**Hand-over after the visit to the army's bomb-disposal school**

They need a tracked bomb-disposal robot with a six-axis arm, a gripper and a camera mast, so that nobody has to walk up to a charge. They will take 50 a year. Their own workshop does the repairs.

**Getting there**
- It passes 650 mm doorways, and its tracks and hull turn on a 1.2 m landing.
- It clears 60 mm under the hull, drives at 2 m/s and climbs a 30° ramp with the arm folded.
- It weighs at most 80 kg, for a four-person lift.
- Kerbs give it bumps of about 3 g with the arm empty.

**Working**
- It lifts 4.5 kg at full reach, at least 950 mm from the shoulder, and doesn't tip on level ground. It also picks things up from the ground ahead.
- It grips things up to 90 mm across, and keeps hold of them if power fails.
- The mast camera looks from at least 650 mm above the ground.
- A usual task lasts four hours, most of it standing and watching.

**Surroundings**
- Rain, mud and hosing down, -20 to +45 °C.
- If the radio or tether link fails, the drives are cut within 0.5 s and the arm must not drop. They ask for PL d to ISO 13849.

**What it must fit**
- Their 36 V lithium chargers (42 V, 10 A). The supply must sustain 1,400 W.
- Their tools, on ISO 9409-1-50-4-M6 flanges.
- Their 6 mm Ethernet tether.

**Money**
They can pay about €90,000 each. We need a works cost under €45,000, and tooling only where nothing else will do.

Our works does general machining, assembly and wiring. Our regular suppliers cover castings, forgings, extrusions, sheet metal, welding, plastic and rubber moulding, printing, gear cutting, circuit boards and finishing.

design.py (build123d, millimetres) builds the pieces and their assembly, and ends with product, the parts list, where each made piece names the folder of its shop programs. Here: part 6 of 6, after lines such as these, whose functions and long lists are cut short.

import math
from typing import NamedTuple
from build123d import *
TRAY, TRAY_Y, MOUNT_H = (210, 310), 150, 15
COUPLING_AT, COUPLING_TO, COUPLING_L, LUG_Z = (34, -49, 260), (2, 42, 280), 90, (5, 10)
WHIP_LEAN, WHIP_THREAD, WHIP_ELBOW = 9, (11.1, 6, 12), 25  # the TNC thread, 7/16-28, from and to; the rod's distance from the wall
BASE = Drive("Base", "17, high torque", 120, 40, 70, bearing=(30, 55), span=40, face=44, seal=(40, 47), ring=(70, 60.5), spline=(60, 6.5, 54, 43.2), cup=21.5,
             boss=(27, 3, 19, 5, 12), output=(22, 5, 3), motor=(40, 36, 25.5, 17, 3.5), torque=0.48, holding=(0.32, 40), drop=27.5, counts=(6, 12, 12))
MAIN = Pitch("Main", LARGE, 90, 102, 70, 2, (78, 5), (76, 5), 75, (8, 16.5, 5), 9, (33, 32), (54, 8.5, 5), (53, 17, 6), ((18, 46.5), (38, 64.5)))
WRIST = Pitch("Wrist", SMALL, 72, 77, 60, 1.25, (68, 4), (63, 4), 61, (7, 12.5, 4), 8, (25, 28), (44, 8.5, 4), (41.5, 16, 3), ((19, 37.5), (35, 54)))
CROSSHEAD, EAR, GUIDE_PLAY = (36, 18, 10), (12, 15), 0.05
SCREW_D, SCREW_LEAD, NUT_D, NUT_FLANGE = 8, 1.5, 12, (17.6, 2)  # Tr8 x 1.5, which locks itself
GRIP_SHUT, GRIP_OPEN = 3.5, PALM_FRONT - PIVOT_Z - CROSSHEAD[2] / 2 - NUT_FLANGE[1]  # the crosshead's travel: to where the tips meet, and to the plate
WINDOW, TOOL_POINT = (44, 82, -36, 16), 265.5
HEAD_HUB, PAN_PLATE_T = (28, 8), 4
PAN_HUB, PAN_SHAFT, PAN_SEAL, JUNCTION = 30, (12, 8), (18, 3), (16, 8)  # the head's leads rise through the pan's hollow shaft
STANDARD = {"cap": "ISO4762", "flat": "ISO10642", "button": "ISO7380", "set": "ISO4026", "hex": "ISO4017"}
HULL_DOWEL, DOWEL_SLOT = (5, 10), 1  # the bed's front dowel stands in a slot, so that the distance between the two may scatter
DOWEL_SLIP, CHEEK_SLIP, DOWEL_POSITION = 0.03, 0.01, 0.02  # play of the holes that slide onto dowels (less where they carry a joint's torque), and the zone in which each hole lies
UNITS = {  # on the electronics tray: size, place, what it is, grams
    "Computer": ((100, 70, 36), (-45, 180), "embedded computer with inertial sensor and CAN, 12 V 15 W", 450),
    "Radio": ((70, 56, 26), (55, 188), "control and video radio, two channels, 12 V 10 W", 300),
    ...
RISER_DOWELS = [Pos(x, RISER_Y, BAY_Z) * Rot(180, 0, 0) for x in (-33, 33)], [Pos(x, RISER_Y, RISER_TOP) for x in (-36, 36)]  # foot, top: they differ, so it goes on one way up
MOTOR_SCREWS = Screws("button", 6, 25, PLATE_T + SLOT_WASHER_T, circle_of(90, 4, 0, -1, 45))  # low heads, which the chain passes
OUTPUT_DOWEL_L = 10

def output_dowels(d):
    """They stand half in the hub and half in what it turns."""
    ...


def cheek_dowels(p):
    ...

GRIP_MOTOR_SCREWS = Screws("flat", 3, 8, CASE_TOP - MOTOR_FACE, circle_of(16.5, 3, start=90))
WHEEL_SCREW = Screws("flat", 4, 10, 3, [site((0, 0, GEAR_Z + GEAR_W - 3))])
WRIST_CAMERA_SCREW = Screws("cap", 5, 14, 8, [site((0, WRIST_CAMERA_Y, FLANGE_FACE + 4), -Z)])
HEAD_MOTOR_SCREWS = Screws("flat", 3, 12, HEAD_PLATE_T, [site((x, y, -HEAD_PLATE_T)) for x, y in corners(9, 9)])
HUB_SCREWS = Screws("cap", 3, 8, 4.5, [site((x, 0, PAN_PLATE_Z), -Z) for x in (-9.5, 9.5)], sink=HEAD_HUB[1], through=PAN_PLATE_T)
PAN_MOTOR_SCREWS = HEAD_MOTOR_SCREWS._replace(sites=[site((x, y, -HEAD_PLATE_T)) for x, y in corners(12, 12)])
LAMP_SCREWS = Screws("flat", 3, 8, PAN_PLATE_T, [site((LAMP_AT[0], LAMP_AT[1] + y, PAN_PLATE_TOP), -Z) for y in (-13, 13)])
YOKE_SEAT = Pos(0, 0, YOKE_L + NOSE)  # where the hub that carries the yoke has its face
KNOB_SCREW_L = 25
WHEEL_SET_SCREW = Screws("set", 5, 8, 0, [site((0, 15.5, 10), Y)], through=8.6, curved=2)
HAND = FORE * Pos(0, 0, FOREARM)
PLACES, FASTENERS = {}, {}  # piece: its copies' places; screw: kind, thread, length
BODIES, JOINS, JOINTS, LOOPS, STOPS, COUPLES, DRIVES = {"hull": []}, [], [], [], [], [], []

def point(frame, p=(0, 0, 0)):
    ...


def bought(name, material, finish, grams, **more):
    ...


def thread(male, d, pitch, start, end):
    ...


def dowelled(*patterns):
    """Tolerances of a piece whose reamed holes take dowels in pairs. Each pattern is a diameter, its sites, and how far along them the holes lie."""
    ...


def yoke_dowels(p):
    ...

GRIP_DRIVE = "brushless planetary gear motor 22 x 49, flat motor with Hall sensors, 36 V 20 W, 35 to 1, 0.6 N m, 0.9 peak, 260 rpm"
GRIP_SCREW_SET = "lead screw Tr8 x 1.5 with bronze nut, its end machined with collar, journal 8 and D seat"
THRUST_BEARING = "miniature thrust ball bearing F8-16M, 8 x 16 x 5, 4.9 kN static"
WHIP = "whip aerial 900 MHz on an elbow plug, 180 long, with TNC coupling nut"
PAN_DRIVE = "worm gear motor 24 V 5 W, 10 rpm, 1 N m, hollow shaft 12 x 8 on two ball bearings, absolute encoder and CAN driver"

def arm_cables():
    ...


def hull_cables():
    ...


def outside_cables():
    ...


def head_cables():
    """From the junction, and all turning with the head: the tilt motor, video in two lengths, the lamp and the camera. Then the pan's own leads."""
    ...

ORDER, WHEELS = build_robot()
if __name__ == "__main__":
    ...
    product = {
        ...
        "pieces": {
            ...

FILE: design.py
            "Foam pad": bought("self-adhesive foam pad 110 x 25 x 17", "foam", "black rubber", 7),
            "Pod grommet": bought("sealing grommet for a 16 mm hole, bores 4.2, 4.2, 3 and 3, IP67", "rubber EPDM", "black rubber", 3),
            "Mast grommet": bought("sealing grommet for a 16 mm hole, bores 4 and 3, IP67", "rubber EPDM", "black rubber", 3),
            "Tilt grommet": bought("sealing grommet for a 7 mm hole, bore 4, IP67", "rubber EPDM", "black rubber", 0.2),
            "Camera grommet": bought("sealing grommet for a 7 mm hole, bore 1.5, IP67", "rubber EPDM", "black rubber", 0.5),
            "Tether clamp": bought("cable clamp for 6 mm cable, two M5, holds 800 N", "aluminium with a rubber liner", "black paint", 9),
            "Lead clip": bought("self-adhesive cable clip for a 10 mm bundle", "PA6", "black plastic", 1),
            "Drain plug": bought("screw plug M12 x 1 with a moulded-in seal", "stainless steel 304", "blackened steel", 11, threads=thread(True, 12, 1, 0, -8)),
            "Chain": bought("roller chain ISO 606 06B-1, 70 links with connecting link, for wheels of 15 and 30 teeth", "steel", "grey steel", 273),
            "Small chain wheel": bought("chain wheel 06B-1, 15 teeth, short hub 34 x 20, bored 15 with keyway and set screw", "steel C45", "blackened steel", 135, threads=WHEEL_SET_SCREW.threads()),

            "Large chain wheel": bought("chain wheel 06B-1, 30 teeth, short hub, bored 20 with keyway", "steel C45", "blackened steel", 370),
            "Track motor": bought("brushless planetary gear motor 36 V 580 W, 10 to 1, 16 N m, 345 rpm, with encoder and spring-applied brake", "aluminium and steel", "dark grey paint", 3900, threads=MOTOR_SCREWS.threads()),
            "Track motor shaft": bought("brushless planetary gear motor 36 V 580 W, 10 to 1, 16 N m, 345 rpm, with encoder and spring-applied brake", "steel", "bright steel", 70),
            "Track driver": bought("brushless servo driver 48 V, 20 A, 50 A peak, CAN, safe torque off, brake output fed from its 24 V enable input", "aluminium", "blue paint", 380),
            "Battery": bought("lithium-ion battery pack 36 V 21 Ah, 80 A, with protection board, thermistor, handle and a plug with fused charging contacts", "ABS case", "olive plastic", 6000),
            "Computer": bought(UNITS["Computer"][2], "aluminium case", "grey paint", UNITS["Computer"][3]),
            "Radio": bought(UNITS["Radio"][2], "aluminium case", "grey paint", UNITS["Radio"][3]),
            "Video switch": bought(UNITS["Video switch"][2], "aluminium case", "grey paint", UNITS["Video switch"][3]),
            "Contactor": bought(UNITS["Contactor"][2], "aluminium case", "grey paint", UNITS["Contactor"][3]),
            "Safety relay": bought(UNITS["Safety relay"][2], "aluminium case", "yellow paint", UNITS["Safety relay"][3]),
            "Shunt regulator": bought(UNITS["Shunt regulator"][2], "aluminium case", "grey paint", UNITS["Shunt regulator"][3]),
            "Rubber mount": bought("rubber buffer 15 x 15, M4 tapped both ends", "rubber NR", "black rubber", 7, threads=thread(False, 4, 0.7, 0, 6) + thread(False, 4, 0.7, MOUNT_H, MOUNT_H - 6)),
            "Fuse block": bought(UNITS["Fuse block"][2], "PA6", "black plastic", UNITS["Fuse block"][3]),
            "Stop button": bought("sealed one-piece emergency stop switch, M22 body, 30 mm mushroom, 2 NC, IP67", "PA6", "#b0241e plastic", 50, threads=thread(True, 22, 1, 0, -44)),
            "Main switch": bought("rotary battery switch 22 mm, 48 V 100 A", "PA6", "black plastic", 90, threads=thread(True, 22, 1, 0, -36)),
            "Lead socket": bought("circular connector M12, A-coded, 8 ways, panel socket with cable plug", "brass", "nickel", 28, threads=thread(True, 12, 1, 0, -9)),
            "Network socket": bought("Ethernet connector M12, X-coded, panel socket with cable plug", "brass", "nickel", 28, threads=thread(True, 12, 1, 0, -9)),
            "Video socket": bought("circular connector M12, B-coded, screened pair, panel socket with cable plug", "brass", "nickel", 28, threads=thread(True, 12, 1, 0, -9)),
            "Aerial socket": bought("coaxial connector TNC 50 ohm, sealed bulkhead jack M12 with cable plug", "brass", "nickel", 28, threads=thread(True, 12, 1, 0, -9)),
            "Charge socket": bought("circular connector M12, L-coded, 63 V 16 A, panel socket with sealing cap", "brass", "black paint", 20, threads=thread(True, 12, 1, 0, -9)),
            "Panel nut M12": bought("panel nut M12 x 1", "brass", "nickel", 5, threads=thread(False, 12, 1, 0, 4)),
            "Panel nut M20": bought("panel nut M20 x 1", "brass", "nickel", 5, threads=thread(False, 20, 1, 0, 4)),
            "Panel nut M22": bought("panel nut M22 x 1", "brass", "nickel", 5, threads=thread(False, 22, 1, 0, 4)),
            "Rear camera": bought("reversing camera with infrared light, 12 V 2 W", "aluminium", "black paint", 45, threads=thread(True, 20, 1, 0, -14)),
            "Aerial base": bought("omnidirectional aerial 2.4 GHz 6 dBi on a sleeved spring foot, 380 long, M12 stud", "aluminium", "black paint", 150, threads=thread(True, 12, 1, 0, -16)),
            "Aerial radome": bought("omnidirectional aerial 2.4 GHz 6 dBi on a sleeved spring foot, 380 long, M12 stud", "glass fibre", "#858b8e plastic", 90),
            "Aerial cap": bought("omnidirectional aerial 2.4 GHz 6 dBi on a sleeved spring foot, 380 long, M12 stud", "PVC", "black plastic", 12),
            "Whip": bought(WHIP, "TPE over wire", "black plastic", 21),
            "Whip nut": bought(WHIP, "brass", "black paint", 7, threads=thread(False, WHIP_THREAD[0], 0.907, *WHIP_THREAD[1:])),
            "Whip socket": bought("coaxial connector TNC 50 ohm, sealed bulkhead jack M12", "brass", "nickel", 14, threads=thread(True, 12, 1, 0, -9) + thread(True, WHIP_THREAD[0], 0.907, *WHIP_THREAD[1:])),
            "Strap stud": bought("strap stud M6 x 12", "stainless steel 304", "stainless steel", 13, threads=thread(True, 6, 1, 0, -12)),
            "Insert M3": {"bought": "INSERT M3x4"},
            "Insert M4": {"bought": "INSERT M4x6"},
            "Yoke plug": bought("soft hole plug 32", "TPE", "black plastic", 2),
            "Dowel 3x10": {"bought": "ISO2338 3x10"},
            "Dowel 3x16": {"bought": "ISO2338 3x16"},
            "Dowel 4x10": {"bought": "ISO2338 4x10"},
            "Dowel 5x10": {"bought": "ISO2338 5x10"},
            "Dowel 6x10": {"bought": "ISO2338 6x10"},
            "Dowel 6x16": bought("hardened dowel ISO 8734 6 x 16", "hardened steel", "ground steel", 3.5),
            "Dowel 6x18": bought("hardened dowel ISO 8734 6 x 18", "hardened steel", "ground steel", 4),
            "Spring pin 3x14": bought("spring pin ISO 8752 3 x 14", "spring steel", "blackened steel", 0.5),
            "Spring pin 3x24": bought("spring pin ISO 8752 3 x 24", "spring steel", "blackened steel", 0.8),
            "Slip ring": bought("capsule slip ring 12.5 x 16, 8 ways, 2 A, with a 2 A fuse in its supply lead", "PA6", "black plastic", 6),
            "Slip ring rotor": bought("capsule slip ring 12.5 x 16, 8 ways, 2 A, with a 2 A fuse in its supply lead", "PA6", "black plastic", 3),
            "Slip ring seat": bought("rubber sleeve for a 14 mm hole, bore 12.2, 8 long", "rubber EPDM", "black rubber", 0.3),
            "Slip ring driver": bought("rubber sleeve for an 8 mm hole, bore 5, 8 long", "rubber EPDM", "black rubber", 0.3),
            "Jaw bush": bought("flanged bush 10 x 12 x 20", "sintered bronze", "bronze", 6),
            "Gripper motor": bought(GRIP_DRIVE, "steel", "steel", 95, threads=GRIP_MOTOR_SCREWS.threads()),
            "Gripper motor shaft": bought(GRIP_DRIVE, "steel", "bright steel", 2),
            "Gripper driver": bought("potted brushless servo driver 24 x 17 x 6, 48 V, 1 A, 2 A peak, CAN", "epoxy", "black plastic", 6),
            "Gripper pinion": bought("spur gear, module 0.8, 20 teeth, 5 wide, D bore 4", "steel C45", "blackened steel", 7),
            "Gripper wheel": bought("spur gear, module 0.8, 36 teeth, 5 wide, hub 14 x 5, D bore 6.5", "steel C45", "blackened steel", 28),
            "Screw bush": bought("plain bush 8 x 10 x 12", "sintered bronze", "bronze", 2.3),
            "Thrust bearing seat washer": bought(THRUST_BEARING, "bearing steel", "ground steel", 1.6),
            "Thrust bearing shaft washer": bought(THRUST_BEARING, "bearing steel", "ground steel", 2.4),
            "Lead screw": bought(GRIP_SCREW_SET, "steel C45", "bright steel", 21, threads=WHEEL_SCREW.threads()),
            "Lead nut": bought(GRIP_SCREW_SET, "phosphor bronze", "bronze", 7, threads=thread(True, NUT_D, 1, 0, -CROSSHEAD[2])),
            "Wrist camera": bought("bullet camera with LED ring, 36 V 2 W", "aluminium", "black paint", 85, threads=WRIST_CAMERA_SCREW.threads()),
            "Head motor": bought("worm gear motor 24 V 5 W, 10 rpm, 1 N m, output on two ball bearings, absolute encoder and CAN driver", "zinc and steel", "zinc steel", 110, threads=HEAD_MOTOR_SCREWS.threads()),
            "Head motor shaft": bought("worm gear motor 24 V 5 W, 10 rpm, 1 N m, output on two ball bearings, absolute encoder and CAN driver", "steel", "bright steel", 6),
            "Pan motor": bought(PAN_DRIVE, "zinc and steel", "zinc steel", 140, threads=PAN_MOTOR_SCREWS.threads()),
            "Pan motor shaft": bought(PAN_DRIVE, "steel", "bright steel", 17),
            "Pan seal": bought("rotary shaft seal 12 x 18 x 3, type G, nbr", "rubber NBR", "black rubber", 1),
            "Tilt seal": bought("rotary shaft seal 6 x 15 x 4, type A, nbr", "rubber NBR", "black rubber", 1),
            "Head junction": bought("potted lead junction, M8 stud, three outlets", "PA6", "black plastic", 4, threads=thread(True, PAN_SHAFT[1], 1.25, 0, -PAN_PLATE_T)),
            "Mast camera": bought("sealed zoom camera, 12 V 4 W", "aluminium", "#1b1c1e paint", 330, threads=HUB_SCREWS.threads()),
            "Lamp": bought("infrared lamp, 12 V 3 W", "aluminium", "#1b1c1e paint", 45, threads=LAMP_SCREWS.threads()),
            "Mast knob": bought("knurled thumb screw M6 x 25", "PA6 on steel", "black plastic", 14, threads=thread(True, 6, 1, 0, -KNOB_SCREW_L)),
            "Mast wiper": bought("wiper and friction ring 35 x 43 x 4, 25 N drag", "rubber NBR", "black rubber", 2),
            "Dog screw": bought("set screw with dog point ISO 4028 M6 x 10", "stainless steel 304", "blackened steel", 1.3, threads=thread(True, 6, 1, 0, -6)),
            "Tether coupling": bought("sealed bulkhead Ethernet coupling M12 with boot", "PA6 and TPE", "dark grey plastic", 36, threads=thread(True, 12, 1, 0, LUG_Z[1])),
            "Cable tie": bought("cable tie 3.6 wide", "PA6", "white plastic", 0.3),
            "Video plug": bought("phono plug and socket for video, in line", "PVC and brass", "#e6be28 plastic", 6),
            **{piece: {"bought": f"{STANDARD[kind]} M{d:g}x{length:g}", "finish": "blackened steel"} for piece, (kind, d, length) in FASTENERS.items()},
        },
        "bodies": BODIES,
        "joins": JOINS,  # screws are thread-locked, and fixed faces without an O-ring get liquid gasket; neither is listed
        "tolerances": {
            "Arm bed": dowelled((HULL_DOWEL[0] + DOWEL_SLIP, RISER_DOWELS[0], 2)),
            "Riser": dowelled((HULL_DOWEL[0], sum(RISER_DOWELS, []), -2)),
            "Platform": dowelled((HULL_DOWEL[0] + DOWEL_SLIP, RISER_DOWELS[1], 2)),
            "Base output hub": dowelled((BASE.output[2], output_dowels(BASE), OUTPUT_DOWEL_L - 2)),
            "Tube plug": dowelled((BASE.output[2], output_dowels(BASE), OUTPUT_DOWEL_L - 2)),
            "Yoke": dowelled((BASE.output[2] + DOWEL_SLIP, [YOKE_SEAT * at for at in output_dowels(BASE)], 2), yoke_dowels(MAIN)),
            "Wrist yoke": dowelled(yoke_dowels(WRIST)),
            "together": [["Knuckle", "Elbow neck"]],  # their cross dowels' holes are drilled and reamed through both, screwed together; they stay a pair
            **{f"{p.name} drive cheek": dowelled((p.dowels[2] + CHEEK_SLIP, cheek_dowels(p), 2)) for p in (MAIN, WRIST)},
        },
        "joints": JOINTS,
        "loops": LOOPS,
        "stops": STOPS,
        "couples": COUPLES,
        "drives": DRIVES,
        "rolls": {"along": [0, 1, 0], "wheels": WHEELS},
        "tools": [{"on": "Palm-1", "at": point(HAND, (0, 0, TOOL_POINT)), "payload_kg": 4.5}],
        # Rails. The battery gives 36 V, 80 A through the main switch to the fuse block's 80 A fuse (10 mm2); all returns meet on the block's negative bar.
        #   It charges in place through the capped socket in the bay (42 V, 10 A).
        #   Ahead of the contactor, 15 A fuse: the power board, whose converters have a 5 A fuse.
        #     24 V, 3 A: the safety relay and, behind its two contacts in series, the contactor's coil and both track drivers' enable inputs and brakes (yellow leads);
        #       pan and tilt motors, with their own drivers.
        #     12 V, 5 A: computer, radio, rear camera, lamp and, through the lamp, the mast camera. 5 V, 2 A: video switch.
        #   Behind the contactor's first pole: a 30 A fuse for each track driver (4 mm2; it draws 20 A, and is limited to 30 A from the battery), and the shunt regulator,
        #     which takes what the motors give back when the battery is full or cut off.
        #   Behind its second pole (a twin lead of 1.5 mm2 from the power board and back): a 10 A fuse and the soft start of the 36 V arm bus.
        # Tracks: each driver feeds its motor, brake and encoder (orange lead) and takes CAN from the computer (violet lead).
        # Arm: two twin leads of 0.5 mm2 (red, 5 A each) and a screened quad (grey: CAN and the wrist camera's video) run from servo board to servo board, each on plugs
        #   that pass the 8 mm ways. Each board drives its motor (5 A peak, orange) and brake (blue), and reads the thermistor (white) and the two encoder rings.
        #   Past a 2 A fuse and the slip ring the bus feeds the wrist camera and the gripper's driver, which drives its motor and reads its Hall sensors (orange).
        #   The video leaves the platform by the pale blue lead.
        # Head: supplies, CAN and video pass a slip ring under the pan's hollow shaft. The tether goes to the network switch, and both aerials by coaxial cable to the radio.
        # Stop: the safety relay opens on either contact of the stop button, on the operator's remote stop, or when the heartbeat by radio or tether fails for 0.3 s.
        #   That drops the contactor, takes the torque off both tracks and cuts their brakes' only supply, whatever the motors give back. The contactor's second
        #   mirror contact puts a resistor across the arm's bus, which with the brakes takes more than the arm can give back. Under 23.5 V each servo board switches
        #   itself off, and its brake closes. Computer, radio, the mast's head and the rear camera stay on.
        #   Freeing the button starts nothing: the relay closes again only on a reset from the operator, and only if the contactor's first mirror contact shows it open.
        "cables": arm_cables() + hull_cables() + outside_cables() + head_cables(),
        "order": ORDER,
        "show": [
            {"move": {"roll": 300, "pan": 20, "tilt": -20}, "seconds": 1.2},
            {"move": {"base": -25, "shoulder": 62, "wrist pitch": 20, "gripper": GRIP_OPEN}, "seconds": 1.6},
            {"move": {"wrist roll": 90, "gripper": -2}, "seconds": 0.9},
            {"move": {"base": 70, "shoulder": 5, "elbow": -20, "forearm roll": -30, "wrist pitch": -10, "wrist roll": 0, "pan": -50, "tilt": 15}, "seconds": 1.7},
            {"move": {"roll": 0, "base": 0, "pan": 0, "tilt": 0}, "seconds": 1.2},
        ],
        "spec": {"grams": 62000, "size": [572, None, None], "volts": 36, "watts": 1400, "run_hours": 4},
    }
